**Hand-over after the visit: rod wrapping and drying lathe**

The customer is a start-up serving people who build fishing rods. It needs its first machines with working rod builders this season, and expects to take 40 a year. The machine turns a rod while thread is wound over the guide feet, then keeps it turning slowly while the epoxy sets.

**What it must do**
- Take one-piece rods up to 2.1 m and 0.5 kg, from 2 mm tips to 33 mm butts.
- Turn at 50 to 1,000 rpm for wrapping and 30 rpm for drying, for hours unattended, with 0.25 N m at the rod.
- Bear 5 N downward where the rod is held.
- Lay thread evenly, turn beside turn, at about 0.4 mm pitch and 300 rpm, over 90 mm without resetting. The thread must reach every guide.
- Use standard thread spools, 28 mm across, 32 mm long, bore 4.3 mm.
- Let the largest guides pass. They sweep a 65 mm radius round the rod.
- Let the user start and vary the speed with both hands on the work. A damaged control lead must not start it.
- Stop within 1 s of one blow of the hand.

**Where it lives**
- Indoors on a workbench, among thread ends and epoxy drips.
- 230 V mains, 65 W, on a standard IEC C13 lead. No finger may reach live parts.
- At most 9 kg, and no piece over 1.35 m, so that it goes in a car.

**Money and making**
They want to sell at about 1,200 euro, with parts and outside work near 500. There is no money for moulds until users have reported back.

Our maker is a general small-machinery shop with lathes, mills, sheet metal, welding and printers. It has regular suppliers for castings, mouldings, profiles, circuit boards, springs and finishing.

**Design reasoning**

## What the rod asks of the machine

The thread pulls with about 2.5 N. On a 33 mm butt that is 2.5 x 0.0165 = 0.04 N m, so most of the required 0.25 N m is for starting and stopping. At 0.4 mm pitch and 300 rpm the thread guide moves at 0.4 x 5 = 2 mm/s. It needs little force but must keep count with the rod.

A 2.1 m rod and a 1.35 m limit on any piece mean a bed in two lengths. The 65 mm guide sweep sets the height of the axis, since everything that lays thread must pass beneath it.

## Main choices

| Question | Chosen | Rejected, and why |
|---|---|---|
| Bed | Hollow slotted aluminium profile, 120 x 15: about 1.9 kg/m, 4.5 kg in all | Solid plate of that size: 4.9 kg/m x 2.4 m = 11.7 kg, over the limit alone |
| Spindle drive | Small brushless motor, 4:1 toothed belt | Direct drive: 0.25 / 0.0435 = 5.7 A against 1.5 A, about 14 times the winding heat |
| Holding the rod | Three-jaw scroll chuck, closed by hand | Collets: each closes by about a millimetre, so 2 to 33 mm needs a drawer of them |
| Laying thread | Short powered unit, moved from guide to guide | Full-length carriage: it would have to pass every rest |

## Bed and head

Two equal 1,200 mm beds join end to end by connectors in their edge slots. Three top slots at 30 mm pitch take the head, rests and thread unit. What the user moves is held by thumb screws.

The spindle axis is 150 mm above the bed. It runs in two 6001 bearings, 96.5 mm between centres, in two nylon uprights. The front bearing sits between a shoulder and a circlip and locates the spindle. The rear one can slide 1 mm, so nothing pulls the uprights together.

With 5 N at the jaws' outer ends, 75 mm beyond the front bearing's centre, the 12 mm steel spindle bends 5 x 75² x 171 / (3 x 193,000 x 1,018) = 0.01 mm.

## Torque and speed at the rod

- Torque: 0.0435 N m/A x 1.6 A x 4 x 0.95 = 0.26 N m.
- Speed: 1,000 rpm needs 4,000 rpm at the motor, or 4,000 / 190 = 21 V of the 24 V supply.
- Belt: 0.070 N m on a 6.37 mm pitch radius is an 11 N pull, light for a 6 mm belt.
- Power: 0.26 N m x 105 rad/s = 27 W, from a 65 W supply.

The motor hangs low between the uprights in a slotted fork. It moves 5 mm up to pass the belt over the flanges and 1.5 mm down to tension it. The angle sensor stands on the motor's own face, so it moves along. Its count also leads the thread unit.

## A chuck for 2 mm tips and thick butts

A spiral of 6 mm pitch moves all three jaws. Each jaw has two steel pins in it, set a third of the pitch further out than on the jaw before. The jaws open to 37 mm and close until they meet. At the innermost pin the spiral rises 6 / (2π x 17.3), about 3 degrees, so jaw force can't unwind it. A wave washer adds drag. The 101 mm ribbed ring gives the hand leverage without a key.

## Carrying the thread and the rod

The thread unit is a NEMA 17 stepper, a toothed belt and a carriage on two 8 mm carbon rods. The front rod guides; the rear bore is 8.8 mm and only keeps the carriage level, so the rods needn't be exactly parallel. Travel is 111 mm. The stepper gives 0.16 / 0.00637 = 25 N at its peak, and 15 N is the rating. A spring of about 15 N squeezes the spool between nylon washers and sets the thread's tension.

Three rests carry the rod. Two lower rollers set the height, and a third comes straight down on top. The lower rollers are 30 mm across with a gap of 0.8 mm, so a 2 mm tip can't drop through.

## Foot control, stop and mains

A rocking pedal leaves the hands free. Each of its two springs is held at about 73 N by its own cap, which gives a firm neutral: 73 x 44 / 70 = 46 N at 70 mm from the pivot. Two magnetic sensors give opposite signals, so a lead fault that moves both the same way shows. With the lead cut, resistors pull the inputs to off.

The stop button has the spindle braked by its motor, and a timer then cuts the drive. It stands in front of the bed, on the bench, which takes the blow. Two thumb screws hold it in the bed's front edge slot, so it can follow the work. On top of the bed it would keep the thread from the first 260 mm beyond the chuck's face. The mains supply is closed in a housing with 1 mm vents and a screwed clear pane. The bed is earthed at a screw that can be seen.

## Making 40 a year without moulds

| Pieces | Material | Process, and what it asks |
|---|---|---|
| Beds | Aluminium 6063-T6 | Sawn profile, anodised; earth contacts masked |
| Uprights, scroll ring, guide disc, jaws, spring caps | PA12 | Powder printed; bearing seats and ring bore machined, pin seats reamed |
| Rests, thread unit, pedal base and tread, stop pod, display carrier, probe case | PETG | Filament printed; each has a flat face to print on |
| Supply housing | ABS V0 | Filament printed on its back wall |
| Mains cover | PC V0 | Laser-cut, flat; its edges brown |
| Motor bracket | Aluminium 5052-H32 | Laser-cut, one bend |
| Spindle, pedal pin | Stainless steel 303 | Turned; spindle also milled and ground |
| Chuck hub | Aluminium 6061-T6 | Turned, bore and journal in one chucking |
| Four boards | FR4 | Etched and populated outside |
| Springs | Stainless 304, spring steel | Coiled |

The ban on moulds decides the plastics. Powder-printed nylon goes where the chuck's pins rub or feet are loaded across the layers. Cheaper filament printing makes the other printed pieces. Motors, bearings, belts, pulleys, rollers, supply, display and mains inlet are bought.

## Leads, assembly and service

No lead crosses a moving joint. The leads of the thread unit and the stop button reach the end of the second bed, with their spare length coiled. Clips hold the motor, stop and thread-unit leads.

The wired and closed supply goes on first, then bracket and motor, front upright, spindle, pulley and belt, and last the rear upright. The chuck is built aside and set-screwed to the spindle. Tensioning the belt needs only a spanner. Changing it means taking off the sensor board and the circlips behind both bearings, then drawing the spindle forward. The cover still to come must be unscrewed first for either.

## Check against the brief

- **2.1 m rod:** met; 2,223 mm of bed lies beyond the chuck's face.
- **0.5 kg on the rests:** to be tested with a whippy rod at speed.
- **2 to 33 mm:** met; chuck and rests both take 2 to 37 mm.
- **0.25 N m:** not shown. The sum gives 0.264 N m at the spindle, a thin margin of 6% that rests on an assumed belt efficiency and torque per ampere. The torque has to be measured, and the motor or its driver changed if it falls short. The hand-closed jaws' grip on the rod is to be tested.
- **30 to 1,000 rpm:** to be tested; 3 V remain at top speed for losses under load. Hours of drying also to be tested.
- **5 N at the chuck:** met for the spindle, 0.01 mm of bending; the give of the nylon jaws and uprights is to be tested.
- **90 mm wrap, 2 mm/s:** met, 111 mm travel and up to 40 mm/s. Evenness to be tested.
- **Standard spool:** met; 28 x 32 mm fits, its 4.3 mm bore on a 4 mm stud.
- **Every guide reached:** met. The thread unit passes behind the stop button, up to the head. About 80 mm beyond the chuck's face remain, for which the rod is turned end for end. Each rest hides about 55 mm before it and 100 mm after it, until it is slid along.
- **65 mm sweep:** met, about 73 mm at the thread eye's post.
- **Hands free, safe with a cut lead:** met in layout; faults to be tested.
- **Stop within 1 s:** missed if the driver has no power, since the spindle then coasts; otherwise to be tested. The rotor counts as 0.095 x 0.023² x 4² = 0.0008 kg m² at the spindle. With chuck and rod it is about 0.00115, so 0.00115 x 105 / 0.25 = 0.5 s.
- **230 V, 65 W, C13 lead:** met for voltage and lead, with a 230 V supply and a C14 inlet. The 65 W is the supply's output; the draw from the mains, with all losses, has to be added up and measured.
- **Live parts closed:** met in layout; finger probe to be tested.
- **9 kg:** met, 7.5 kg estimated.
- **1.35 m:** met; the bed with the head on is about 1.21 m, or 1.26 m with the connectors left in its end.
- **Thread ends and epoxy drips:** missed; the drive belt and control boards have no cover. A screwed cover must go over both; room for the leads and air for the motor have to be worked out. The thread unit's belt and rods lie bare right under the wraps, so the unit must be lifted off before epoxy goes on, and its belt needs a guard against thread ends during wrapping.
- **Cost:** not costed. Printed plastics, a sawn bed and bought drives save moulds, but parts and outside work have to be quoted for 40 a year and held against 500 euro.

Two weak spots can hurt someone, and I don't accept them. The belt and control boards are bare, so drips and fingers can reach them. There is no mechanical brake, and the spindle coasts if its driver loses power. A relay that then closes the motor's windings over a resistor must brake it; the resistor has to be sized, and the stop from 1,000 rpm timed.

The others stay open too. The jaws have no soft pads; the customer must say whether bare nylon may touch a finished rod. Nothing takes up slack thread, which calls for a sprung arm before the eye. Some leads lie loose on the bench and need clips along the bed.

The model that follows doesn't yet have the cover or the braking relay. No machine goes to a rod builder before it has both.

design.py (build123d, millimetres) builds the pieces and their assembly, and ends with product, the parts list, where each made piece names the folder of its shop programs. Its other words: bodies: what moves as one, the first standing still; joins: how the copies of a body hold; joints: a tree, each at 0 in the pose drawn; stops: copies that meet at the end of a range; couples: gears, screws, belts and cables; followers: pushed along until they touch; springs: their two ends; cables: drawn only; order: each copy with the way it comes from, and how far; show: about six seconds of the product at work; beside: lies by the product; yearly: how many are made in a year; spec: the ratings, loads, sizes and flows of such a product; drives: what moves each axis; tools: tool points with their payload. Part 1 of 4:

FILE: design.py
"""Rod wrapping and drying lathe: belt-driven head with a scroll chuck, thread traverse, three roller rests, stop button and pedal."""

import math

from build123d import *


# Bed. X runs along it from its rear end; heights named _H stand above its top.
BED_L = 1200  # the bed and its rail extension, of the same length, carry a 2.1 m rod
BED_W, BED_T, BED_WALL, BED_R = 120, 15, 2, 0.5
SLOT_PITCH = 30
SLOT_W, SLOT_LIP, SLOT_DEEP, SLOT_ROOM = 5.2, 1.8, 6.3, 9  # T-slot 5 for M3 slot nuts
EDGE_SLOT_W, EDGE_SLOT_ROOM = 6, 11  # T-slot 6 for M4 hammer nuts
JOINER_SIZE, JOINER_PITCH = (100, 10, 4), 25  # in both edge slots
KEY_W, KEY_H = 4.9, 0.8  # tongue that lines a foot up with a slot
M3_CLEAR, M4_CLEAR, HEAD_ROOM = 3.4, 4.4, 6.4
PILOT_39, PILOT_30, PILOT_29, PILOT_25, PILOT_22 = 3.1, 2.4, 2.3, 2.0, 1.7  # pilot holes of the thread-forming screws
FOOT_H = 10.5
BAND_W, BAND_T, BAND_BEND, BAND_GAP, BAND_REACH = 10, 1.2, 1, 0.2, 8  # nylon P-clips on the leads; the screw stands 8 from the lead's side
MOTOR_LEAD_D, STOP_LEAD_D, TRAVERSE_LEAD_D, PEDAL_LEAD_D = 3, 2.4, 4, 3.6

# Uprights
CENTRE_H = 150
UPRIGHT_T, FRONT_X, REAR_X = 11, 118, 24
HEAD_HALF, HEAD_H, HEAD_R = 18, 170, 8
LEG_Y, LEG_W, LEG_SLANT, TOE_Y = -35, 16, 10, -45
WINDOW_Y, WINDOW_H, WINDOW_R = 9, 128, 6.5
BOSS_D, BOSS_T = 35, 3
LUG_W, LUG_L, LUG_HOLE = 12, 15.5, 11.5
GUSSET_L, GUSSET_H = 31, 47
GUSSET_WINDOW = [(1, FOOT_H), (23, FOOT_H), (1, 36)]
REAR_LUG_HOLES = (7.5, 19.5)  # behind the rear upright
STOP_CLIP_AT = (-27, 12.5)  # y and height of the screw, behind the rear upright's front leg
WING_Y, WING_T, WING_H = 52, 6, (79, 134)  # carries the main board
SOCKET_Y, SOCKET_H, SOCKET_HOLE, SOCKET_RIM = 73.5, (67, 89), 12.2, 10  # M12 A-coded and GX12 panel sockets, behind the housing
WING_HOLES = [(30, 86, 8), (35, 98.5, 13)]  # y, height and diameter, for the leads

# Spindle, on two 6001 bearings
SPINDLE_D, SPINDLE_X, SPINDLE_L, SPINDLE_CHAMFER = 12, 21, 144, 0.6
BEARING_D, BEARING_W, BEARING_SHOULDER = 28, 8, 23
FRONT_SEAT_D, REAR_SEAT_D, REAR_FLOAT = 27.95, 28.02, 1  # the front bearing locates the spindle; the rear one floats, so that nothing pulls the uprights together
FRONT_SEAT_L = 11.5
FRONT_BEARING_X = FRONT_X + UPRIGHT_T + BOSS_T - FRONT_SEAT_L
BORE_CLIP_T, BORE_GROOVE_D, BORE_GROOVE_W = 1.2, 29.4, 1.3  # DIN 472 28 x 1.2 holds the front bearing on its shoulder
CLIP_T, CLIP_GROOVE_D, CLIP_GROOVE_W = 1, 11.5, 1.1  # DIN 471 12 x 1 on both sides of each inner ring
CLIP_X = [x + step for x in (REAR_X, FRONT_BEARING_X) for step in (-CLIP_T, BEARING_W)]
GROOVE_X = [x + step for x in (REAR_X, FRONT_BEARING_X) for step in (-CLIP_GROOVE_W, BEARING_W)]
FLAT_DEEP, FLAT_L = 0.5, 7  # under the set screws
SPINDLE_TURN = -13.5

# Belt drive, GT2, 4 to 1
BELT_PITCH, BELT_W, BELT_X = 2, 6, 42.5
BELT_BACK, BELT_LAND, BELT_TOOTH = 0.376, 0.254, [(0.216, 0.706), (0.481, 0.471), (0.68, 0)]
SMALL_TEETH, LARGE_TEETH, DRIVE_BELT_TEETH = 20, 80, 168
PULLEY_FACE = 7
LARGE_FLANGE_D, LARGE_FLANGE_T, LARGE_HUB_D, LARGE_HUB_L = 58, 1.5, 45, 7.5
LARGE_SWAGE_D, LARGE_SWAGE_T = 47, 0.7  # the rim that holds the flange
SMALL_D, SMALL_FLANGE_T, SMALL_HUB_L = 16, 1, 7
PULLEY_END_X = BELT_X + PULLEY_FACE / 2 + LARGE_FLANGE_T + LARGE_HUB_L


def pitch_radius(teeth):
    return teeth * BELT_PITCH / (2 * math.pi)


def centre_distance(teeth_1, teeth_2, belt_teeth):
    free, step = (belt_teeth - (teeth_1 + teeth_2) / 2) * BELT_PITCH, pitch_radius(teeth_2) - pitch_radius(teeth_1)
    return (free + math.sqrt(free**2 - 8 * step**2)) / 4


# Motor and its bracket
MOTOR_D, MOTOR_L, MOTOR_X, MOTOR_Y = 50, 48, 58, -6
MOTOR_CAP_L, MOTOR_VENTS = 7, 5
MOTOR_BASE_L, MOTOR_PCD, MOTOR_SHAFT_D, MOTOR_SHAFT_L = 6, 30, 5, 17
MOTOR_HOLES = PolarLocations(MOTOR_PCD / 2, 4).locations  # screws to the bracket at both sides; above and below, standoffs for the angle sensor
STANDOFF_L, STANDOFF_FLATS, STANDOFF_THREAD_L, STANDOFF_UNDERCUT = 25, 5.5, 6, 0.75
SENSOR_MAGNET_L = 5  # the magnet sits in the pulley's bore, 1.4 from the chip
DRIVE_C = centre_distance(SMALL_TEETH, LARGE_TEETH, DRIVE_BELT_TEETH)
MOTOR_H = CENTRE_H - math.sqrt(DRIVE_C**2 - MOTOR_Y**2)
BRACKET_T, BRACKET_R, BRACKET_FOOT = 3.04, 4, 26
BRACKET_Y, BRACKET_H, BRACKET_CORNER = (-37, 17), (50, 75), 4  # a fork, from which the motor lifts out; the back prong is the taller
BRACKET_HOLE_X, FORK_W, BRACKET_ADJUST = 19, 10, (-1.5, 5)  # the motor goes down to tension the belt, and up to pass it over the flange
FORK_H = MOTOR_H - MOTOR_PCD / 2 + BRACKET_ADJUST[0] - FORK_W / 2
MOTOR_CLIP_AT = (11, 68)  # y and height of the screw

# Chuck
CHUCK_D, RIBS, FLUTE_R, FLUTE_DEEP = 101, 90, 1.3, 0.9
HUB_X, COLLAR_D, COLLAR_L, HUB_CHAMFER = 134, 40, 12, 0.5
RING_BORE, RING_PLAY = 25, 0.1  # the spiral centres the jaws, so the ring is bored and runs close on its journal
JOURNAL_D, DRAG_H = RING_BORE - RING_PLAY, 1.2  # a wave washer drags on the ring
HUB_BORE, HUB_PCD, HUB_SCREW_TURNS, HUB_TAP_L, HUB_DRILL_L = 12.02, 18.5, (60, 180, 300), 9, 11.5
HUB_SCREWS = [Rot(0, 0, turn) * Pos(HUB_PCD / 2, 0) for turn in HUB_SCREW_TURNS]
RING_T = 12
DISC_GAP, DISC_T, DISC_BOSS_D = 7.2, 10, 27.5  # the boss keeps the ring on, and clears the feet of the shut jaws
HUB_L = COLLAR_L + DRAG_H + RING_T
RING_X, DISC_X = HUB_X + COLLAR_L + DRAG_H, HUB_X + HUB_L
SCROLL_PITCH, GROOVE_W, GROOVE_DEEP = 6, 3.3, 4
JAW_L, JAW_W, JAW_NECK, JAW_OUT, JAW_LAND, JAW_PLAY = 40, 16, 10, 22.5, 1, 0.2
JAW_EDGE, JAW_TAPER = 0.5, 1  # the land falls back by a degree, as far as the jaw tips in its slot, so that it grips along its length
JAW_FOOT_FROM, JAW_PIN_FROM = 14, 17  # from the jaw's tip
PIN_D, PIN_L, PIN_OUT, PIN_SEAT_D = 3, 10, 3.4, 2.97  # dowel pins run in the spiral, whose floor keeps them in their seats
PIN_SEAT_L = PIN_L - PIN_OUT
GRIP_R, GRIP_MIN_R, GRIP_MAX_R = 14, 0.3, 18.5  # the jaws close until their lands meet
JAW_SLACK = 0.8  # a jaw gives this much in groove and slot before it grips; the spiral runs on as far, so that a rod's tip is held
SCROLL_RANGE = [(GRIP_R - r) * 360 / SCROLL_PITCH for r in (GRIP_MAX_R, GRIP_MIN_R)]

# Supply housing: closed on the bench, and screwed to the bed from outside. With the head standing it slides off toward the tip.
HOUSING_WALL, HOUSING_FLOOR = 2.4, 3
HOUSING_L, HOUSING_Y, HOUSING_H = 162.5, (23, BED_W / 2 + HOUSING_WALL), 78
NOSE_X = FRONT_X + UPRIGHT_T + 0.3
SKIRT_X, SKIRT_H, HOUSING_SCREWS_X = (55, 150), 14, (65, 140)  # down the bed's back edge
VENT_SIZE, VENT_X, VENT_H, VENT_PITCH = (13, 1), 118, (7.5, 70.5), (16, 2.5)  # below and above the supply's board
EARTH_X, EARTH_BUSH, POWER_BUSH = 18, (42, 14, 6), (154.5, 54, 8)  # x, height and diameter in the back wall; 24 V leaves at the supply's output end
INLET_CUT, INLET_PANEL, INLET_H = (27.5, 47.5), 2, 39  # IEC 60320 C14 with switch and fuse
INLET_Y = HOUSING_Y[0] + INLET_CUT[0] / 2
COVER_T, COVER_PLAY, COVER_POST = 2, 0.2, 8  # a clear pane over the whole open side
COVER_SCREWS = [(x, h) for x in (5.5, 60, 156.5) for h in (6.5, 72)]
SUPPLY_SIZE, SUPPLY_HOLES, SUPPLY_X, SUPPLY_H, SUPPLY_POST = (101.6, 50.8), (95.2, 44.4), 99, 39, 9
SUPPLY_Y = HOUSING_Y[1] - HOUSING_WALL - SUPPLY_POST
POST_D = 7

# Display and its carrier
DISPLAY_W, DISPLAY_H, DISPLAY_T = 67.2, 105.5, 3
GLASS_W, GLASS_H, GLASS_SHIFT = 56.5, 98, 2
DISPLAY_AT, DISPLAY_YAW, DISPLAY_TILT = (70.7, -63.3, 108.4), 7, 5
DISPLAY = Pos(DISPLAY_AT) * Rot(0, 0, DISPLAY_YAW) * Rot(90 - DISPLAY_TILT, 0, 0)
CARRIER_T, CARRIER_TOP, CARRIER_SIDE, CARRIER_STEP, CARRIER_STEP_Y, CARRIER_SHORT = 3, 4.5, 5, 2, -4, 10
ARM_W, ARM_T, ARM_SCREW_X, ARM_H = 8, 3, 4, (125, 76)
STRUT_H, STRUT_T, STRUT_AT = 68, (3.5, 7), (-27.5, -21.5)  # from the rear upright to the carrier's back
ARM_BENDS = [[(111, -26, 141), (103, -35, 141), (95, -48, 141)], [(111, -34.5, 95), (103, -40, 103), (95, -49, 110)]]
TAIL_W, TAIL_END_W, TAIL_T, TAIL_Z = 44, 20.5, 0.3, 117  # 40 ways at 0.5
TAIL_BENDS = [(22, -59), (8.5, -50), (5, -41)]
TAPE_W, TAPE_T = 12, 0.1

# Boards. Those of the head stand across X; their places are (y, z).
BOARD_T, BOARD_X, BOARD_R, BOARD_HOLE = 1.6, 7.4, 2, 3.2
MAIN_AT, MAIN_SIZE = (-33, 95), (85, 71.5)
MAIN_HOLES, MAIN_SPARE_HOLE = [(12, 6), (20, 43), (79, 6), (79, 48)], (30, 64.5)
MAIN_PLUGS = {"motor": (3, 36.5, 5, 1), "power": (2, 63, 5, 1), "stepper": (4, 68, 14, 1), "pedal": (5, 67, 22, 1), "knob": (5, 23.5, 5, -1), "sensor": (5, 50.5, 5, -1), "stop": (2, 23.5, 13, -1)}  # ways, x, y, side
TAIL_SOCKET_AT, PROBE_SOCKET_X = (5.5, TAIL_Z - MAIN_AT[1]), 11
KNOB_BOARD_AT, KNOB_BOARD_SIZE = (-51, 42), (31, 39)
KNOB_BOARD_HOLES, KNOB_PLUG, ENCODER_Y = [(25, 5), (25, 34)], (5, 11, 5, -1), 23
ENCODER_TAB_X, ENCODER_TAB_SPAN, ENCODER_TAB_HOLE = 6, 12.9, 2.5
ENCODER_AXIS, KNOB_D, KNOB_L, KNOB_Y = 7, 15, 17, -56.5
ENCODER_SHAFT_L, ENCODER_FLAT_L = 19, 12  # beyond the board's edge: PEC12R with the 25 shaft
SENSOR_SIZE, SENSOR_HOLES, SENSOR_HOLE, SENSOR_PLUG = (20, 38), [(0, -MOTOR_PCD / 2), (0, MOTOR_PCD / 2)], 3.1, (5, 0, 7, -1)  # on the motor's own face
PLUG_PITCH, PLUG_H = 2.5, 9.8  # JST XH
CONTACT_GRIP = 0.04  # by which spring contacts stand into a socket

# Debug probe on the main board's top edge
PROBE_W, PROBE_L, PROBE_T, PROBE_WALL, PROBE_GAP = 24, 41, 9.6, 1.6, 9.5
PROBE_BOARD_W, PROBE_TONGUE, PROBE_WINDOW, PROBE_WINDOW_Y = 15, 9, (14, 9), 7

# Traverse: it slides along the bed to each guide, or lifts off past a rest, with four thumb screws slack
STEPPER_X, TRAVERSE_BELT_TEETH = 750, 220
TRAVERSE_C = centre_distance(SMALL_TEETH, SMALL_TEETH, TRAVERSE_BELT_TEETH)
IDLER_X = STEPPER_X + TRAVERSE_C
STEPPER_S, STEPPER_L, STEPPER_HOLES, STEPPER_PILOT, STEPPER_SEAT = 42.3, 34, 31, 22, 4  # NEMA 17
BLOCK_HALF, BLOCK_SEAT, BLOCK_R, PLINTH_W, PLINTH_H = 37, 24.5, 3, 45, 34.5
MOTOR_BLOCK_X, IDLER_BLOCK_HALF, ROD_SOCKET = (-23, 35), 12, 14
ROD_D, ROD_Y, ROD_H, ROD_L = 8, 21, 16, 180
ROD_END_X = MOTOR_BLOCK_X[1] - ROD_SOCKET + ROD_L - TRAVERSE_C  # in the idler block
JACK_L, JACK_TRAVEL = 16, 4  # set screws on the rods' ends tension the belt, and nuts lock them
TRAVERSE_CLIP_AT = (5, 18)  # x and height of the screw, on the motor block's front
HANK_AT, HANK_R, HANK_TURNS = (660, -150), 55, 4  # the spare length of its lead
IDLER_D, IDLER_W = 18, 10
CARRIAGE_L, CARRIAGE_HALF, CARRIAGE_R = 40, 30, 9
BUSH_D, BUSH_L, BUSH_FLANGE_D, BUSH_FLANGE_T, BUSH_SEAT_D = 10, 10, 15, 1, 10.03
ROD_SEAT_D, ROD_LOOSE_D = 8.03, 8.8  # the front rod guides; the back one has play and only keeps the carriage level
CARRIAGE_X = STEPPER_X + MOTOR_BLOCK_X[1] + 26 + CARRIAGE_L / 2
TRAVERSE_RANGE = [STEPPER_X + MOTOR_BLOCK_X[1] + CARRIAGE_L / 2 + BUSH_FLANGE_T - CARRIAGE_X, IDLER_X - IDLER_BLOCK_HALF - CARRIAGE_L / 2 - BUSH_FLANGE_T - CARRIAGE_X]
CLAMP_L, CLAMP_HALF, CLAMP_T, CLAMP_SCREW_X = 20, 10, 3, 6
MAST_T, MAST_W, MAST_Y, SPOOL_H = 12, 16, 22, 36
SPOOL_D, SPOOL_L, SPOOL_AT = 28, 32, 4
SPOOL_SPRING = dict(wire=1, outer=8, active_coils=5, free_length=13, fitted_length=10)  # 15 N, for about 2.5 N on the thread
EYE_AT, EYE_LEAN = (-16, 58), 45  # everything on the carriage stays 70 from the rod's axis, outside the circle of a size 30 guide
EYE_X = MAST_T - CARRIAGE_L / 2 + SPOOL_AT + SPOOL_L / 2
EYE_BORE, EYE_D, EYE_L, EYE_RIM, EYE_POST = 1, 3, 4, 5, (12, 8)

# Roller rests, for 2 to 37 across
REST_X, REST_T = (600, 1100, 1950), 8
STAND_H, STAND_HALF, STAND_FOOT_HALF, STAND_FOOT_L = 124, 13, 38, 18
ROLLER_D, ROLLER_W, ROLLER_Y, ROLLER_H = 30, 8, 15.4, 136
LOBE_R, SADDLE_DROP, TONGUE_L, TONGUE_W, TONGUE_T = 6, 40, 24, 8, 4
REST_RANGE, REST_ARM_RANGE = [-16, 10], [-15, 32]
REST_ARM_AT, REST_ARM_W, TOP_ROLLER_H = (34, -18), 18, 35  # from the middle of the lower rollers
INSERT_M3, INSERT_M4, INSERT_M5 = (4, 6), (5, 6), (6, 8)  # diameter and length

# Stop button
STOP_X, STOP_HOLE = 310, 16.2
STOP_HANK_AT, STOP_HANK_TURNS = (60, -205), 6  # the spare length of its lead, with which it reaches the extension's end
POD_W, POD_D, POD_H, POD_WALL, POD_EAR = 34, 36, 44, 3, 22  # the ears leave room for fingers round the thumb screws
POD_GLAND_H, POD_GLAND_D = 7, 6

# Pedal, with its origin on the base's underside below the pivot and the toe at +x
PAD_D, PAD_H = 10, 3  # rubber feet
PEDAL_AT = (450, -150, PAD_H)
PEDAL_HANK_AT, PEDAL_HANK_TURNS = (290, -220), 8  # the spare length of its lead, which reaches the floor under the last guide
PEDAL_X, PEDAL_HALF, PEDAL_WALL, PEDAL_FLOOR = (-48, 105), 36, 4, 6
SOLE_X, SOLE_HALF, PAD_IN = (-62, 120), 45, 6  # the feet stand beyond the tread's ends
PEDAL_PIVOT_H, TREAD_RISE, TREAD_T, TREAD_OVER, TREAD_LUG_T = 30, 8, 10, 3, 6
PEDAL_RANGE = [-6, 10]
PEDAL_PIN_D, PEDAL_PIN_L, PEDAL_PIN_CHAMFER, PEDAL_PIN_SPAN = 5, 78, 0.5, 2 * PEDAL_HALF + 0.2
E_CLIP_D, E_CLIP_T, E_GROOVE_W = 4, 0.7, 0.75  # DIN 6799 4
PEDAL_SPRING = dict(wire=2, outer=19, active_coils=5, free_length=38, fitted_length=27)
PEDAL_SPRING_X, SPRING_PEG = (-30, 44), (14.4, 4)
SHOULDER_D, SHOULDER_L, SHOULDER_HEAD = 6, 12, (10, 4.5)  # ISO 7379
CAP_D, CAP_T, CAP_PLAY = 20, 2.5, 0.4
CAP_H = PEDAL_FLOOR + PEDAL_SPRING["fitted_length"]
CAP_RANGE = [CAP_T - SHOULDER_L, 0]
HALL_X, HALL_SIZE, HALL_HOLES, HALL_HOLE, HALL_POST, HALL_MAGNET_Y = 68, (24, 50), [(0, -8.5), (0, 20)], 2.7, 3, 5
HALL_CABLE_AT, HALL_BUTTON_AT = (-8, 12), (-8, -16)
HALL_MAGNET_POST, BUTTON_AT, GLAND_AT, PEDAL_HOLE = 10, (22, 15), (20, 13), 7.2

LOW = (Align.CENTER, Align.CENTER, Align.MIN)
HIGH = (Align.CENTER, Align.CENTER, Align.MAX)
CUT = Mode.SUBTRACT
UP, DOWN, RIGHT, LEFT, BACK, FRONT = (0, 0, 1), (0, 0, -1), (1, 0, 0), (-1, 0, 0), (0, 1, 0), (0, -1, 0)


def facing(at, z, x=None):
    return Location(Plane(at, x_dir=x, z_dir=z))


def polar(radius, angle):
    return radius * math.cos(math.radians(angle)), radius * math.sin(math.radians(angle))


def outline(*corners):
    """A closed outline through (u, v) or (u, v, corner radius)."""
    with BuildSketch() as sketch:
        points = [c[:2] for c in corners]
        clockwise = sum(a[0] * b[1] - a[1] * b[0] for a, b in zip(points, points[1:] + points[:1])) < 0
        Polygon(*(points[::-1] if clockwise else points), align=None)
        for u, v, radius in (c for c in corners if len(c) == 3):
            fillet(sketch.vertices().sort_by_distance((u, v, 0))[0], radius)
    return sketch.sketch


def turned(*profile):
    """A solid of revolution about Z through (radius, z)."""
    section = outline(*profile)
    with BuildPart() as part:
        with BuildSketch(Plane.XZ):
            add(section)
        revolve(axis=Axis.Z)
    return part.part


def tube(outer, inner, length):
    return turned((inner / 2, 0), (outer / 2, 0), (outer / 2, length), (inner / 2, length))


def teardrop(d):
    """A hole that lies flat on the printer: its roof is pointed, toward +x."""
    with BuildSketch() as hole:
        Circle(d / 2)
        Rectangle(d / 2, d / 2, rotation=-45, align=Align.MIN)
    return hole.sketch


def leg_y(h):
    """The slanted front edge of an upright at height h."""
    return -HEAD_HALF - (CENTRE_H - h) * math.tan(math.radians(LEG_SLANT))


def leg_plane(x, h):
    """On that edge of the upright at x, at a carrier screw, looking out."""
    return Plane((x + ARM_SCREW_X, leg_y(h), BED_T + h), x_dir=RIGHT, z_dir=(0, *polar(1, 180 - LEG_SLANT)))


CARRIER_PADS = [*[leg_plane(FRONT_X, h).location for h in ARM_H], leg_plane(REAR_X, STRUT_H).location]


# ---------------------------------------------------------------- bed and frame


def bed_section():
    half, neck, room = BED_W / 2, SLOT_W / 2, SLOT_ROOM / 2
    with BuildSketch() as section:
        Rectangle(BED_W, BED_T, align=(Align.CENTER, Align.MIN))
        with Locations(*[(y, BED_T) for y in (-SLOT_PITCH, 0, SLOT_PITCH)]):
            Rectangle(SLOT_W, 2 * SLOT_DEEP, mode=CUT)
            with Locations((0, -SLOT_LIP)):
                Rectangle(SLOT_ROOM, SLOT_DEEP - SLOT_LIP, align=(Align.CENTER, Align.MAX), mode=CUT)
            with Locations((0, -SLOT_DEEP - BED_WALL)):  # chambers under the slots
                Rectangle(SLOT_ROOM, BED_T - SLOT_DEEP - 2 * BED_WALL, align=(Align.CENTER, Align.MAX), mode=CUT)
        for side in (-1, 1):
            with Locations((side * half, BED_T / 2)):
                Rectangle(2 * SLOT_DEEP, EDGE_SLOT_W, mode=CUT)
            with Locations((side * (half - (SLOT_DEEP + SLOT_LIP) / 2), BED_T / 2)):
                Rectangle(SLOT_DEEP - SLOT_LIP, EDGE_SLOT_ROOM, mode=CUT)
            for y0, y1 in ((room, SLOT_PITCH - room), (SLOT_PITCH + room, half - SLOT_DEEP)):  # chambers between the slots
                with Locations((side * (y0 + y1) / 2, BED_T / 2)):
                    Rectangle(y1 - y0 - 2 * BED_WALL, BED_T - 2 * BED_WALL, mode=CUT)
        fillet(section.vertices(), BED_R)
    return section.sketch


def make_bed():
    section = bed_section()
    with BuildPart() as bed:
        with BuildSketch(Plane.YZ):
            add(section)
        extrude(amount=BED_L)
    return bed.part


def upright_section():
    """Both uprights: a slanted front leg, an upright back leg, and a window between."""
    knee = CENTRE_H + (LEG_Y + HEAD_HALF) / math.tan(math.radians(LEG_SLANT))
    plate = outline((TOE_Y, 0), (HEAD_HALF, 0), (HEAD_HALF, HEAD_H, HEAD_R), (-HEAD_HALF, HEAD_H, HEAD_R), (-HEAD_HALF, CENTRE_H, 40), (LEG_Y, knee, 60), (LEG_Y, FOOT_H), (TOE_Y, FOOT_H, 1))
    window = outline((WINDOW_Y, FOOT_H), (WINDOW_Y, WINDOW_H, WINDOW_R), (leg_y(WINDOW_H) + LEG_W, WINDOW_H, WINDOW_R), (LEG_Y + LEG_W, knee, 60), (LEG_Y + LEG_W, FOOT_H))
    with BuildSketch() as section:
        add(plate)
        add(window, mode=CUT)
        with Locations((0, 0), (-SLOT_PITCH, 0)):
            Rectangle(KEY_W, 2 * KEY_H)
        with Locations((0, CENTRE_H)):
            Circle(BEARING_SHOULDER / 2, mode=CUT)
    return section.sketch


def bearing_pocket(diameter, depth):
    """From its mouth at z = 0 down, with a lead-in."""
    r = diameter / 2
    return turned((0, 0), (r + 0.5, 0), (r, -0.5), (r, -depth), (0, -depth))


def make_front_upright():
    section, pocket = upright_section(), bearing_pocket(FRONT_SEAT_D, FRONT_SEAT_L)
    gusset = outline((0, 0), (GUSSET_L, 0), (GUSSET_L, FOOT_H + 1), (0, GUSSET_H))
    window = outline(GUSSET_WINDOW[0], (*GUSSET_WINDOW[1], 2), (*GUSSET_WINDOW[2], 3))
    with BuildPart() as upright:
        with BuildSketch(Plane.YZ):
            add(section)
        extrude(amount=UPRIGHT_T)
        with BuildSketch(Plane.YZ.offset(UPRIGHT_T)):
            with Locations((0, CENTRE_H)):
                Circle(BOSS_D / 2)
        extrude(amount=BOSS_T)
        with Locations(facing((UPRIGHT_T + BOSS_T, 0, CENTRE_H), RIGHT)):
            add(pocket, mode=CUT)
            with Locations((0, 0, BEARING_W - FRONT_SEAT_L)):
                Cylinder(BORE_GROOVE_D / 2, BORE_GROOVE_W, align=LOW, mode=CUT)
        with BuildSketch(Plane((UPRIGHT_T, HEAD_HALF, 0), x_dir=RIGHT, z_dir=FRONT)):
            add(gusset)
            add(window, mode=CUT)
        extrude(amount=HEAD_HALF - WINDOW_Y)
        with Locations((UPRIGHT_T + LUG_L / 2, -SLOT_PITCH, 0)):
            Box(LUG_L, LUG_W, FOOT_H, align=LOW)
        with Locations((UPRIGHT_T + LUG_HOLE, -SLOT_PITCH, FOOT_H), (UPRIGHT_T / 2 + 1, 0, FOOT_H)):
            Cylinder(M3_CLEAR / 2, FOOT_H + KEY_H, align=HIGH, mode=CUT)
        with Locations(*[Pos(-FRONT_X, 0, -BED_T) * pad for pad in CARRIER_PADS[:2]]):
            Cylinder(PILOT_25 / 2, 9, align=HIGH, mode=CUT)
    return upright.part


def board_posts():
    """(y, height above the bed) of the screws of the main board and the knob board."""
    return [(at[0] + x, at[1] + y - BED_T) for at, holes in ((MAIN_AT, MAIN_HOLES), (KNOB_BOARD_AT, KNOB_BOARD_HOLES)) for x, y in holes]


def make_rear_upright():
    section, pocket = upright_section(), bearing_pocket(REAR_SEAT_D, BEARING_W + REAR_FLOAT)
    (low, high), near, far, bottom, top = WING_H, SOCKET_Y - SOCKET_RIM, SOCKET_Y + SOCKET_RIM, SOCKET_H[0] - SOCKET_RIM, SOCKET_H[1] + SOCKET_RIM
    wing = outline((HEAD_HALF - 1, low), (near, low, 1), (near, bottom, 6), (far, bottom, 6), (far, top, 6), (WING_Y, top, 6), (WING_Y, high, 4), (HEAD_HALF - 1, high))
    board_face, lug_l = BOARD_X + BOARD_T - REAR_X, REAR_LUG_HOLES[1] + 4
    with BuildPart() as upright:
        with BuildSketch(Plane.YZ):
            add(section)
        extrude(amount=UPRIGHT_T)
        with Locations(facing((0, 0, CENTRE_H), LEFT)):
            add(pocket, mode=CUT)
        with BuildSketch(Plane.YZ.offset(UPRIGHT_T)):
            add(wing)
            for y, h, d in [*WING_HOLES, *[(SOCKET_Y, h, SOCKET_HOLE) for h in SOCKET_H]]:
                with Locations((y, h)):
                    Circle(d / 2, mode=CUT)
        extrude(amount=-WING_T)
        with Locations(Pos(-REAR_X, 0, -BED_T) * CARRIER_PADS[2]):
            Cylinder(PILOT_25 / 2, 9, align=HIGH, mode=CUT)
        with Locations((-lug_l / 2, 0, 0)):
            Box(lug_l, LUG_W, FOOT_H, align=LOW)
        with Locations(*[(-x, 0, 0) for x in REAR_LUG_HOLES]):
            Cylinder(M3_CLEAR / 2, FOOT_H, align=LOW, mode=CUT)
        with Locations(*[facing((board_face, y, h), LEFT) for y, h in board_posts()]):
            Cylinder(POST_D / 2, UPRIGHT_T - board_face, align=HIGH)
            Cylinder(PILOT_29 / 2, 10, align=HIGH, mode=CUT)
        with Locations(facing((0, *STOP_CLIP_AT), LEFT)):
            Cylinder(PILOT_39 / 2, 8.5, align=HIGH, mode=CUT)
    return upright.part


def make_supply_housing():
    y0, y1 = HOUSING_Y
    plan = outline((0, y0), (NOSE_X, y0), (NOSE_X, WINDOW_Y), (HOUSING_L, WINDOW_Y), (HOUSING_L, y1), (0, y1))
    skirt = outline((SKIRT_X[0], 0), (SKIRT_X[0], -SKIRT_H, 4), (SKIRT_X[1], -SKIRT_H, 4), (SKIRT_X[1], 0))
    inner_l, back, wall = HOUSING_L - INLET_PANEL - HOUSING_WALL, y1 - HOUSING_WALL, Plane.XZ.offset(-y1)
    with BuildPart() as housing:
        with BuildSketch():
            add(plan)
        extrude(amount=HOUSING_H)
        with Locations((INLET_PANEL, back, HOUSING_FLOOR)):
            Box(inner_l, y1, HOUSING_H - HOUSING_FLOOR - HOUSING_WALL, align=(Align.MIN, Align.MAX, Align.MIN), mode=CUT)
        with Locations((INLET_PANEL, y0, 0)):  # the floor stops behind the gusset
            Box(inner_l, y0, HOUSING_FLOOR, align=(Align.MIN, Align.MAX, Align.MIN), mode=CUT)
        with BuildSketch(wall):
            add(skirt)
        extrude(amount=HOUSING_WALL)
        with Locations((0, INLET_Y, INLET_H)):
            Box(2 * INLET_PANEL, *INLET_CUT, mode=CUT)
        with Locations(*[facing((x, y0, h), FRONT) for x, h in COVER_SCREWS]):
            Box(COVER_POST, COVER_POST, back - y0, align=HIGH)
            Cylinder(PILOT_29 / 2, 10, align=HIGH, mode=CUT)
        with Locations(facing((SUPPLY_X, SUPPLY_Y, SUPPLY_H), FRONT, RIGHT)):
            with GridLocations(*SUPPLY_HOLES, 2, 2):
                Cylinder(POST_D / 2, SUPPLY_POST, align=HIGH)
                Cylinder(PILOT_30 / 2, SUPPLY_POST - 1, align=HIGH, mode=CUT)
        with BuildSketch(wall):
            with Locations(*[(VENT_X, h) for h in VENT_H]):
                with GridLocations(*VENT_PITCH, 4, 3):
                    Rectangle(*VENT_SIZE)
            for x, h, d in (EARTH_BUSH, POWER_BUSH, *[(x, -BED_T / 2, M4_CLEAR) for x in HOUSING_SCREWS_X]):
                with Locations((x, h)):
                    Circle(d / 2)
        extrude(amount=HOUSING_WALL, mode=CUT)
    return housing.part


def cover_corners():
    """It steps down under the housing's nose."""
    end, step, low = HOUSING_L - HOUSING_WALL - COVER_PLAY, NOSE_X - COVER_PLAY, HOUSING_H - HOUSING_WALL - COVER_PLAY
    return [(0, 0, 1), (0, HOUSING_H, 1), (step, HOUSING_H, 1), (step, low, 0.3), (end, low, 1), (end, 0, 1)]


def make_mains_cover():
    pane = outline(*cover_corners())
    with BuildPart() as cover:
        with BuildSketch():
            add(pane)
            with Locations(*COVER_SCREWS):
                Circle(BOARD_HOLE / 2, mode=CUT)
        extrude(amount=COVER_T)
    return cover.part


def fork_corners():
    """(y, height, radius) round the bracket's prongs, from front to back."""
    (y0, y1), (low, high), near, far = BRACKET_Y, BRACKET_H, MOTOR_Y - FORK_W / 2, MOTOR_Y + FORK_W / 2
    return [(y, h, BRACKET_CORNER) for y, h in ((y0, low), (near, low), (near, FORK_H), (far, FORK_H), (far, high), (y1, high))]


def make_motor_bracket():
    """An angle: the motor's face lies at x = 0, the foot runs under the motor."""
    t, r, (y0, y1), (down, up) = BRACKET_T, BRACKET_R, BRACKET_Y, BRACKET_ADJUST
    section = outline((-t, 0, r + t), (BRACKET_FOOT, 0), (BRACKET_FOOT, t), (0, t, r), (0, r + t + 1), (-t, r + t + 1))
    fork = outline((y0, r + t + 1), *fork_corners(), (y1, r + t + 1))
    with BuildPart() as bracket:
        with BuildSketch(Plane.XZ.offset(-y1)):
            add(section)
        extrude(amount=y1 - y0)
        fillet(bracket.edges().filter_by(Axis.Z).group_by(Axis.X)[-1], BRACKET_CORNER)
        with BuildSketch(Plane.YZ.offset(-t)):
            add(fork)
            with Locations((MOTOR_Y, MOTOR_H + (up + down) / 2)):
                with GridLocations(MOTOR_PCD, 1, 2, 1):
                    SlotCenterToCenter(up - down, M3_CLEAR, rotation=90, mode=CUT)
            with Locations(MOTOR_CLIP_AT):
                Circle(M4_CLEAR / 2, mode=CUT)
        extrude(amount=t)
        with Locations(*[(BRACKET_HOLE_X, y, 0) for y in (-SLOT_PITCH, 0)]):
            Cylinder(M3_CLEAR / 2, t, align=LOW, mode=CUT)
    return bracket.part


def make_display_carrier():
    """In the display's own axes: its face is z = 0."""
    x, y = DISPLAY_W / 2, DISPLAY_H / 2
    side, wide = x + CARRIER_SIDE, x + CARRIER_SIDE + CARRIER_STEP
    plate = outline((-x, CARRIER_SHORT - y), (wide, CARRIER_SHORT - y, 1), (wide, CARRIER_STEP_Y), (side, CARRIER_STEP_Y), (side, y + CARRIER_TOP, 1), (-x, y + CARRIER_TOP, 1))
    local = DISPLAY.inverse()
    pads, pad_l = [local * pad for pad in CARRIER_PADS], UPRIGHT_T - 0.5
    with BuildPart() as carrier:
        with BuildSketch(Plane.XY.offset(-DISPLAY_T)):
            add(plate)
        extrude(amount=-CARRIER_T)
        for pad, bends in zip(pads, ARM_BENDS):
            start = pad * Pos(-ARM_SCREW_X, 0, ARM_T / 2)
            points = [start.position, *[(local * Pos(p)).position for p in bends]]
            points.append(Vector(points[-1].X - 3, points[-1].Y, -DISPLAY_T - CARRIER_T + 0.5))
            stations = [Plane(start.position, x_dir=Plane(pad).z_dir, z_dir=-Plane(pad).x_dir)]
            for before, at, after in zip(points, points[1:], points[2:]):
                ahead = Vector(after.X - before.X, 0, after.Z - before.Z).normalized()
                stations.append(Plane(at, x_dir=(ahead.Z, 0, -ahead.X), z_dir=ahead))
            stations.append(Plane(points[-1], x_dir=RIGHT, z_dir=UP))
            for station, thick in zip(stations, (ARM_T, ARM_T, ARM_T + 1, ARM_T + 2, ARM_T + 5)):
                with BuildSketch(station):
                    Rectangle(thick, ARM_W)
            loft()
        with BuildSketch(Plane(pads[2] * Pos(pad_l - ARM_SCREW_X - STRUT_T[0] / 2, 0, ARM_T))):
            Rectangle(STRUT_T[0], ARM_W)
        with BuildSketch(Plane((*STRUT_AT, -DISPLAY_T - CARRIER_T))):
            Rectangle(STRUT_T[1], ARM_W)
        loft()
        with Locations(*pads):
            with Locations((-ARM_SCREW_X, 0, 0)):
                Box(pad_l, ARM_W, ARM_T, align=(Align.MIN, Align.CENTER, Align.MIN))
            Cylinder(1.4, ARM_T, align=LOW, mode=CUT)
    return carrier.part


# ---------------------------------------------------------------- spindle and chuck

FLAT_X = (PULLEY_END_X - LARGE_HUB_L / 2, HUB_X + COLLAR_L / 2)
SET_SCREW_TURNS = (180, 270)


def make_spindle():
    r, c = SPINDLE_D / 2, SPINDLE_CHAMFER
    bar, groove = turned((0, 0), (r - c, 0), (r, c), (r, SPINDLE_L - c), (r - c, SPINDLE_L), (0, SPINDLE_L)), tube(SPINDLE_D + 1, CLIP_GROOVE_D, CLIP_GROOVE_W)
    with BuildPart() as spindle:
        add(bar)
        with Locations(*[(0, 0, x - SPINDLE_X) for x in GROOVE_X]):
            add(groove, mode=CUT)
        with Locations(*[(0, -r, x - SPINDLE_X) for x in FLAT_X]):
            Box(SPINDLE_D, 2 * FLAT_DEEP, FLAT_L, mode=CUT)
    return spindle.part


def make_chuck_hub():
    bore, collar, journal, c = HUB_BORE / 2, COLLAR_D / 2, JOURNAL_D / 2, HUB_CHAMFER
    blank = turned((bore + c, 0), (collar - c, 0), (collar, c), (collar, COLLAR_L - c), (collar - c, COLLAR_L), (journal, COLLAR_L), (journal, HUB_L - c), (journal - c, HUB_L), (bore, HUB_L), (bore, c))
    tapped = turned((0, 0), (1.5, 0), (1.5, -HUB_TAP_L), (1.25, -HUB_TAP_L), (1.25, -HUB_DRILL_L), (0, -HUB_DRILL_L - 0.75))
    with BuildPart() as hub:
        add(blank)
        with Locations((0, 0, HUB_L)):
            with Locations(*HUB_SCREWS):
                add(tapped, mode=CUT)
        with Locations(*[facing((0, 0, COLLAR_L / 2), (*polar(1, turn), 0)) for turn in SET_SCREW_TURNS]):
            Cylinder(2.5, COLLAR_D, align=LOW, mode=CUT)  # M5 set screws
    return hub.part


def ribbed_disc():
    with BuildSketch() as disc:
        Circle(CHUCK_D / 2)
        with PolarLocations(CHUCK_D / 2 - FLUTE_DEEP + FLUTE_R, RIBS):
            Circle(FLUTE_R, mode=CUT)
    return disc.sketch


def spiral(angle, offset=0):
    return polar(GRIP_R + JAW_PIN_FROM + SCROLL_PITCH * angle / 360 + offset, angle)


def make_scroll_ring():
    """The spiral's outer end stops the jaws as they open; they shut on each other."""
    disc, first, last, step = ribbed_disc(), -round(SCROLL_RANGE[1] + JAW_SLACK * 360 / SCROLL_PITCH), 600 - round(SCROLL_RANGE[0]), 30
    with BuildPart() as ring:
        with BuildSketch():
            add(disc)
            Circle(RING_BORE / 2, mode=CUT)
        extrude(amount=RING_T)
        chamfer(ring.edges().filter_by(lambda e: abs(e.length - math.pi * RING_BORE) < 0.01), 0.4)
        with BuildSketch(Plane.XY.offset(RING_T)):
            with BuildLine():
                for angle in range(first, last, step):
                    for side in (-GROOVE_W / 2, GROOVE_W / 2):
                        ThreePointArc(*[spiral(angle + k * step / 2, side) for k in range(3)])
                for angle, way in ((first, -90), (last, 90)):
                    ThreePointArc(spiral(angle, -GROOVE_W / 2), Vector(spiral(angle)) + Vector(polar(PIN_D / 2 + 0.02, angle + way)), spiral(angle, GROOVE_W / 2))
            make_face()
        extrude(amount=-GROOVE_DEEP, mode=CUT)
    return ring.part


def make_guide_disc():
    disc = ribbed_disc()
    with BuildPart() as guide:
        with BuildSketch(Plane.XY.offset(DISC_GAP)):
            add(disc)
            with PolarLocations(DISC_BOSS_D / 2 + 0.2, 3):
                Rectangle(CHUCK_D / 2, JAW_NECK + 2 * JAW_PLAY, align=(Align.MIN, Align.CENTER), mode=CUT)
        extrude(amount=DISC_T)
        Cylinder(DISC_BOSS_D / 2, DISC_GAP, align=LOW)
        Cylinder(SPINDLE_D / 2 + 0.1, DISC_GAP, align=LOW, mode=CUT)  # the spindle's end centres it
        with Locations(*HUB_SCREWS):
            Cylinder(M3_CLEAR / 2, DISC_GAP + DISC_T, align=LOW, mode=CUT)
        with Locations((0, 0, DISC_GAP + DISC_T)):
            with Locations(*HUB_SCREWS):
                Cone(M3_CLEAR / 2, 3.4, 3.4 - M3_CLEAR / 2, align=HIGH, mode=CUT)  # ISO 10642 M3
    return guide.part


def jaw_pins(number):
    return [JAW_PIN_FROM + SCROLL_PITCH * (number / 3 + k) for k in (0, 1)]


def jaw(number):
    """The tip lies at x = 0, the ring's face at z = 0. Each jaw's pins stand a third of the pitch further out."""
    half, face = JAW_W / 2, DISC_GAP + DISC_T
    plan = outline((0, -JAW_LAND / 2), (half, -half), (JAW_L, -half), (JAW_L, half), (half, half), (0, JAW_LAND / 2))
    relief = outline((0, 0), (JAW_OUT * math.tan(math.radians(JAW_TAPER)), 0), (0, JAW_OUT))
    with BuildPart() as part:
        with BuildSketch(Plane.XY.offset(face + JAW_PLAY)):
            add(plan)
        extrude(amount=JAW_OUT)
        chamfer(part.edges().group_by(Axis.Z)[-1].sort_by(Axis.X)[-3:], JAW_EDGE)
        with BuildSketch(Plane((0, 0, face + JAW_PLAY), x_dir=RIGHT, z_dir=FRONT)):
            add(relief)
        extrude(amount=half, both=True, mode=CUT)
        with Locations(((JAW_FOOT_FROM + JAW_L) / 2, 0, JAW_PLAY)):
            Box(JAW_L - JAW_FOOT_FROM, JAW_W, DISC_GAP - 2 * JAW_PLAY, align=LOW)
            Box(JAW_L - JAW_FOOT_FROM, JAW_NECK, face, align=LOW)
        with Locations(*[(x, 0, PIN_SEAT_L) for x in jaw_pins(number)]):
            Cylinder(PIN_SEAT_D / 2, PIN_L, align=HIGH, mode=CUT)
            Cone(PIN_SEAT_D / 2 - 0.1, 0, 0.8, align=LOW, mode=CUT)
    return part.part


def make_jaw_a():
    return jaw(0)


def make_jaw_b():
    return jaw(1)


def make_jaw_c():
    return jaw(2)


# ---------------------------------------------------------------- boards and probe


def board(size, holes, hole_d, centre=None):
    with BuildPart() as part:
        with BuildSketch():
            with Locations(centre or (size[0] / 2, size[1] / 2)):
                RectangleRounded(*size, BOARD_R)
            with Locations(*holes):
                Circle(hole_d / 2, mode=CUT)
        extrude(amount=BOARD_T)
    return part.part


def make_main_board():
    return board(MAIN_SIZE, [*MAIN_HOLES, MAIN_SPARE_HOLE], BOARD_HOLE)


def make_knob_board():
    blank = board(KNOB_BOARD_SIZE, KNOB_BOARD_HOLES, BOARD_HOLE)
    with BuildPart() as part:
        add(blank)
        with Locations((ENCODER_TAB_X, ENCODER_Y)):
            with GridLocations(1, ENCODER_TAB_SPAN, 1, 2):
                Cylinder(ENCODER_TAB_HOLE / 2, BOARD_T, align=LOW, mode=CUT)
    return part.part


def make_sensor_board():
    return board(SENSOR_SIZE, SENSOR_HOLES, SENSOR_HOLE, (0, 0))


def make_pedal_board():
    return board(HALL_SIZE, HALL_HOLES, HALL_HOLE, (0, 0))


PROBE_BACK = -(PROBE_T - BOARD_T) / 2 + 0.4  # the probe's board lies on z = 0, its case starts at y = 0


def make_probe_shell():
    back, face = PROBE_BACK + PROBE_WALL, PROBE_BACK + PROBE_T
    with BuildPart() as shell:
        with BuildSketch(Plane.XY.offset(back)):
            RectangleRounded(PROBE_W, PROBE_L, 1.5, align=(Align.CENTER, Align.MIN))
        extrude(amount=face - back)
        chamfer(shell.edges().group_by(Axis.Z)[-1], 0.6)
        with Locations((0, PROBE_L / 2, back)):
            Box(PROBE_BOARD_W + 0.4, PROBE_L - 2 * PROBE_WALL, face - back - PROBE_WALL, align=LOW, mode=CUT)
        with Locations((0, 0, back)):
            Box(PROBE_TONGUE + 0.4, 4 * PROBE_WALL, BOARD_T + 0.2 - back, align=LOW, mode=CUT)
        with Locations((0, PROBE_L, back)):
            Box(9.4, 4 * PROBE_WALL, BOARD_T + 0.2 - back, align=LOW, mode=CUT)  # USB-C receptacle
        with Locations((0, PROBE_WINDOW_Y, face)):
            Box(*PROBE_WINDOW, 2 * PROBE_WALL, mode=CUT)
    return shell.part


def make_probe_lid():
    with BuildPart() as lid:
        with BuildSketch(Plane.XY.offset(PROBE_BACK)):
            RectangleRounded(PROBE_W, PROBE_L, 1.5, align=(Align.CENTER, Align.MIN))
        extrude(amount=PROBE_WALL)
        chamfer(lid.edges().group_by(Axis.Z)[0], 0.6)
        with Locations((0, PROBE_L / 2, 0)):  # two rails locate the lid and bear the board
            with GridLocations(PROBE_BOARD_W - 2, 1, 2, 1):
                Box(2, PROBE_L - 2 * PROBE_WALL - 0.4, -PROBE_BACK - PROBE_WALL, align=HIGH)
    return lid.part


# ---------------------------------------------------------------- traverse


def end_block(x0, x1, socket, screw_x):
    section = outline((-BLOCK_HALF, 0), (BLOCK_HALF, 0), (BLOCK_HALF, BLOCK_SEAT, BLOCK_R), (-BLOCK_HALF, BLOCK_SEAT, BLOCK_R))
    with BuildPart() as block:
        with BuildSketch(Plane.YZ.offset(x0)):
            add(section)
            with GridLocations(2 * SLOT_PITCH, 1, 2, 1):
                Rectangle(KEY_W, 2 * KEY_H)
        extrude(amount=x1 - x0)
        with BuildSketch(Plane.YZ.offset(socket[0])):
            with Locations((-ROD_Y, ROD_H), (ROD_Y, ROD_H)):
                Circle(ROD_SEAT_D / 2)
        extrude(amount=socket[1] - socket[0], mode=CUT)
        with Locations(*[(screw_x, side * SLOT_PITCH, BLOCK_SEAT) for side in (-1, 1)]):
            Cylinder(M3_CLEAR / 2, BLOCK_SEAT + KEY_H, align=HIGH, mode=CUT)
    return block.part


BLOCK_SCREW_X = MOTOR_BLOCK_X[1] - ROD_SOCKET / 2


def make_motor_block():
    x0, x1 = MOTOR_BLOCK_X
    blank, head_room = end_block(x0, x1, (x1 - ROD_SOCKET, x1), BLOCK_SCREW_X), teardrop(HEAD_ROOM)
    with BuildPart() as block:
        add(blank)
        with Locations((x0, 0, BLOCK_SEAT)):
            Box(x1 - x0, PLINTH_W, PLINTH_H - BLOCK_SEAT, align=(Align.MIN, Align.CENTER, Align.MIN))
        with BuildSketch(Plane.XY.offset(PLINTH_H)):  # takes the stepper's pilot and pulley, with room below to slip the belt off
            with Locations((x1 / 2, 0)):
                SlotCenterToCenter(x1, STEPPER_PILOT + 0.3)
        extrude(amount=3 - PLINTH_H, mode=CUT)
        with GridLocations(STEPPER_HOLES, STEPPER_HOLES, 2, 2):
            Cylinder(M3_CLEAR / 2, PLINTH_H, align=LOW, mode=CUT)
        with BuildSketch():
            with GridLocations(STEPPER_HOLES, STEPPER_HOLES, 2, 2):
                add(head_room)
        extrude(amount=PLINTH_H - STEPPER_SEAT, mode=CUT)
        with Locations(facing((TRAVERSE_CLIP_AT[0], -BLOCK_HALF, TRAVERSE_CLIP_AT[1]), FRONT)):
            Cylinder(PILOT_39 / 2, 8.5, align=HIGH, mode=CUT)
    return block.part

def make_idler_block():
    """The belt draws it onto the rods' ends, against two set screws. These and the idler's axle have inserts of their own, so the tension stays when the traverse is moved."""
    half, (insert_d, insert_l) = IDLER_BLOCK_HALF, INSERT_M3
    blank = end_block(-half, half, (-half, ROD_END_X + JACK_TRAVEL), 0)
    with BuildPart() as block:
        add(blank)
        with Locations((-2, 0, ROD_H)):
            Box(2 * half, IDLER_D + 3, IDLER_W + 0.3, mode=CUT)
        with Locations(*[facing((ROD_END_X + JACK_TRAVEL, y, ROD_H), RIGHT) for y in (-ROD_Y, ROD_Y)]):
            Cone(3.9, 0, 2.3, align=LOW, mode=CUT)  # the drill's point
        with Locations(*[facing((half, y, ROD_H), RIGHT) for y in (-ROD_Y, ROD_Y)], facing((0, 0, 0), DOWN)):
            Cylinder(1.6, BLOCK_SEAT, align=HIGH, mode=CUT)
            Cylinder(insert_d / 2, insert_l, align=HIGH, mode=CUT)
    return block.part


def belt_tooth_x():
    """Where the traverse belt's teeth lie in the carriage."""
    first = (STEPPER_X - CARRIAGE_X + BELT_PITCH / 2) % BELT_PITCH - CLAMP_L / 2
    return [first + k * BELT_PITCH for k in range(-1, CLAMP_L // BELT_PITCH + 1)]


CLAMP_SEAT = BELT_W / 2 + 0.2
EYE = Pos(EYE_X, *EYE_AT) * Rot(EYE_LEAN, 0, 0)


def eye_post():
    """It rises from the carriage's front edge, and its head leans back toward the spool."""
    front, back, slope = -CARRIAGE_HALF, EYE_POST[1] - CARRIAGE_HALF, math.tan(math.radians(EYE_LEAN))
    top, under = ((EYE * Pos(0, EYE_RIM, z)).position for z in (0, -EYE_L))
    return outline((front, 0), (back, 0), (back, under.Z - (under.Y - back) * slope, 6), (under.Y, under.Z, 1), (top.Y, top.Z, 1), (front, top.Z - (top.Y - front) * slope, 10))


def make_carriage():
    """Its origin lies between the rods. The belt's front run is pressed into a toothed slot; the back run passes freely."""
    r, half, run = CARRIAGE_R, CARRIAGE_HALF, pitch_radius(SMALL_TEETH)
    section = outline((-half, -r), (half, -r), (half, r), (CLAMP_HALF + 2, r, 3), (CLAMP_HALF + 2, CLAMP_SEAT), (-CLAMP_HALF - 2, CLAMP_SEAT), (-CLAMP_HALF - 2, r, 3), (-half, r, 3))
    mast, post = outline((half - MAST_W, r), (half, r), (half, SPOOL_H + MAST_W / 2, 6), (half - MAST_W, SPOOL_H + MAST_W / 2, 6)), eye_post()
    seat, loose_bore = teardrop(BUSH_SEAT_D), teardrop(ROD_LOOSE_D)
    with BuildPart() as carriage:
        with BuildSketch(Plane.YZ):
            add(section)
        extrude(amount=CARRIAGE_L / 2, both=True)
        with BuildSketch(Plane.YZ.offset(-CARRIAGE_L / 2)):
            add(mast)
            with Locations((MAST_Y, SPOOL_H)):
                Circle(M4_CLEAR / 2, mode=CUT)
        extrude(amount=MAST_T)
        with BuildSketch(Plane.YZ.offset(EYE_X)):
            add(post)
        extrude(amount=EYE_POST[0] / 2, both=True)
        with Locations(EYE):
            Cylinder(EYE_D / 2 + 0.1, EYE_L, align=HIGH, mode=CUT)
        with BuildSketch(Plane.YZ):
            with Locations((-ROD_Y, 0)):
                add(seat, rotation=90)
            with Locations((ROD_Y, 0)):
                add(loose_bore, rotation=90)
        extrude(amount=CARRIAGE_L / 2, both=True, mode=CUT)
        with BuildSketch(Plane.XY.offset(CLAMP_SEAT)):
            with Locations((0, run)):
                Rectangle(CARRIAGE_L, 4.4)
            with Locations((0, -run)):
                Rectangle(CARRIAGE_L, 2 * BELT_BACK)
                with GridLocations(CARRIAGE_L, 1, 2, 1):
                    Rectangle(CARRIAGE_L - CLAMP_L, 4.4)
            with Locations(*[(x, -run + 0.5) for x in belt_tooth_x()]):
                Rectangle(1.4, 1.1)
        extrude(amount=-2 * CLAMP_SEAT - 0.3, mode=CUT)
        with Locations(*[(x, 0, CLAMP_SEAT) for x in (-CLAMP_SCREW_X, CLAMP_SCREW_X)]):
            Cylinder(PILOT_29 / 2, 9, align=HIGH, mode=CUT)
    return carriage.part


def make_belt_clamp():
    with BuildPart() as clamp:
        with BuildSketch():
            RectangleRounded(CLAMP_L + 2, 2 * CLAMP_HALF, 2)
            with GridLocations(2 * CLAMP_SCREW_X, 1, 2, 1):
                Circle(BOARD_HOLE / 2, mode=CUT)
        extrude(amount=CLAMP_T)
    return clamp.part


def coil(spring):
    return tube(spring["outer"], spring["outer"] - 2 * spring["wire"], spring["fitted_length"])


def make_spool_spring():
    return coil(SPOOL_SPRING)


# ---------------------------------------------------------------- rests, stop pod and pedal


def make_rest_stand():
    foot, half = STAND_FOOT_HALF, STAND_HALF
    section = outline((-foot, 0), (foot, 0), (foot, FOOT_H), (half + 9, FOOT_H), (half, 45, 40), (half, STAND_H, 5), (-half, STAND_H, 5), (-half, 45, 40), (-half - 9, FOOT_H), (-foot, FOOT_H))
    travel = REST_RANGE[1] - REST_RANGE[0]
    with BuildPart() as stand:
        with BuildSketch(Plane.YZ):
            add(section)
            with GridLocations(2 * SLOT_PITCH, 1, 2, 1):
                Rectangle(KEY_W, 2 * KEY_H)
            with Locations((0, ROLLER_H - SADDLE_DROP + sum(REST_RANGE) / 2)):
                SlotOverall(TONGUE_L + travel, TONGUE_W + 0.3, rotation=90, mode=CUT)
        extrude(amount=REST_T)
        with Locations((-STAND_FOOT_L / 2, 0, 0)):
            Box(STAND_FOOT_L, 2 * foot, FOOT_H, align=LOW)
            with GridLocations(1, 2 * SLOT_PITCH, 1, 2):
                Cylinder(M3_CLEAR / 2, FOOT_H, align=LOW, mode=CUT)
    return stand.part


SADDLE_CLAMPS = [(0, -SADDLE_DROP), REST_ARM_AT]


def make_rest_saddle():
    """Its origin lies between the two lower rollers, on the stand's face. One tongue runs in the stand, the other in the arm."""
    (arm_y, arm_z), rim = REST_ARM_AT, TONGUE_L / 2 + 3
    back, low, lobes = arm_y + REST_ARM_W / 2, -SADDLE_DROP - rim, [(-ROLLER_Y, 0), (ROLLER_Y, 0)]
    plate = outline((-STAND_HALF, low, 5), (STAND_HALF, low, 5), (back, arm_z - rim, 5), (back, 0, 5), (-ROLLER_Y - LOBE_R, 0), (-STAND_HALF, -28, 10))
    with BuildPart() as saddle:
        with BuildSketch(Plane.YZ):
            add(plate)
            with Locations(*lobes):
                Circle(LOBE_R)
        extrude(amount=REST_T)
        with BuildSketch(Plane.YZ):
            with Locations(*SADDLE_CLAMPS):
                SlotOverall(TONGUE_L, TONGUE_W, rotation=90)
        extrude(amount=-TONGUE_T)
        with Locations(*[facing((REST_T, y, z), RIGHT) for y, z in lobes + SADDLE_CLAMPS]):
            Cylinder(M4_CLEAR / 2, REST_T + TONGUE_T, align=HIGH, mode=CUT)
            Cylinder(INSERT_M4[0] / 2, INSERT_M4[1], align=HIGH, mode=CUT)
    return saddle.part


def make_rest_arm():
    """Its origin is the top roller, which comes straight down on the rod. A lift there cocks the slot on its tongue, and doesn't turn the thumb screw."""
    (arm_y, arm_z), slot_l = REST_ARM_AT, TONGUE_L + REST_ARM_RANGE[1] - REST_ARM_RANGE[0]
    front, back, slot_z = arm_y - REST_ARM_W / 2, arm_y + REST_ARM_W / 2, arm_z - TOP_ROLLER_H - sum(REST_ARM_RANGE) / 2
    low = slot_z - slot_l / 2 - 5
    section = outline((0, -LOBE_R), (front, -LOBE_R, 6), (front, low, 6), (back, low, 6), (back, LOBE_R, 12), (0, LOBE_R))
    with BuildPart() as arm:
        with BuildSketch(Plane.YZ):
            add(section)
            Circle(LOBE_R)
            Circle(M4_CLEAR / 2, mode=CUT)
            with Locations((arm_y, slot_z)):
                SlotOverall(slot_l, TONGUE_W + 0.3, rotation=90, mode=CUT)
        extrude(amount=REST_T)
        with Locations(facing((REST_T, 0, 0), RIGHT)):
            Cylinder(INSERT_M4[0] / 2, INSERT_M4[1], align=HIGH, mode=CUT)
    return arm.part


POD_SCREW_X = POD_W / 2 + POD_EAR / 2


def make_stop_pod():
    """It stands on the bench with its flat back on the bed's front edge, clear of all that slides on the bed."""
    half, back = POD_W / 2, POD_D / 2
    section = outline((-half, 0), (half, 0), (half, POD_H, 4), (-half, POD_H, 4))
    with BuildPart() as pod:
        with BuildSketch(Plane.XZ):
            add(section)
        extrude(amount=back, both=True)
        with Locations((0, back - FOOT_H / 2, 0)):
            Box(POD_W + 2 * POD_EAR, FOOT_H, BED_T, align=LOW)
        Box(POD_W - 2 * POD_WALL, POD_D - 2 * POD_WALL, POD_H - POD_WALL, align=LOW, mode=CUT)
        Cylinder(STOP_HOLE / 2, POD_H, align=LOW, mode=CUT)
        with Locations(*[facing((x, back - FOOT_H, BED_T / 2), FRONT) for x in (-POD_SCREW_X, POD_SCREW_X)]):
            Cylinder(M3_CLEAR / 2, FOOT_H, align=HIGH, mode=CUT)
        with Locations(facing((0, -back, POD_GLAND_H), FRONT)):
            Cylinder(POD_GLAND_D / 2, POD_WALL, align=HIGH, mode=CUT)
    return pod.part


def tread_underside(x, angle):
    return PEDAL_PIVOT_H + TREAD_RISE / math.cos(math.radians(angle)) - x * math.tan(math.radians(angle))
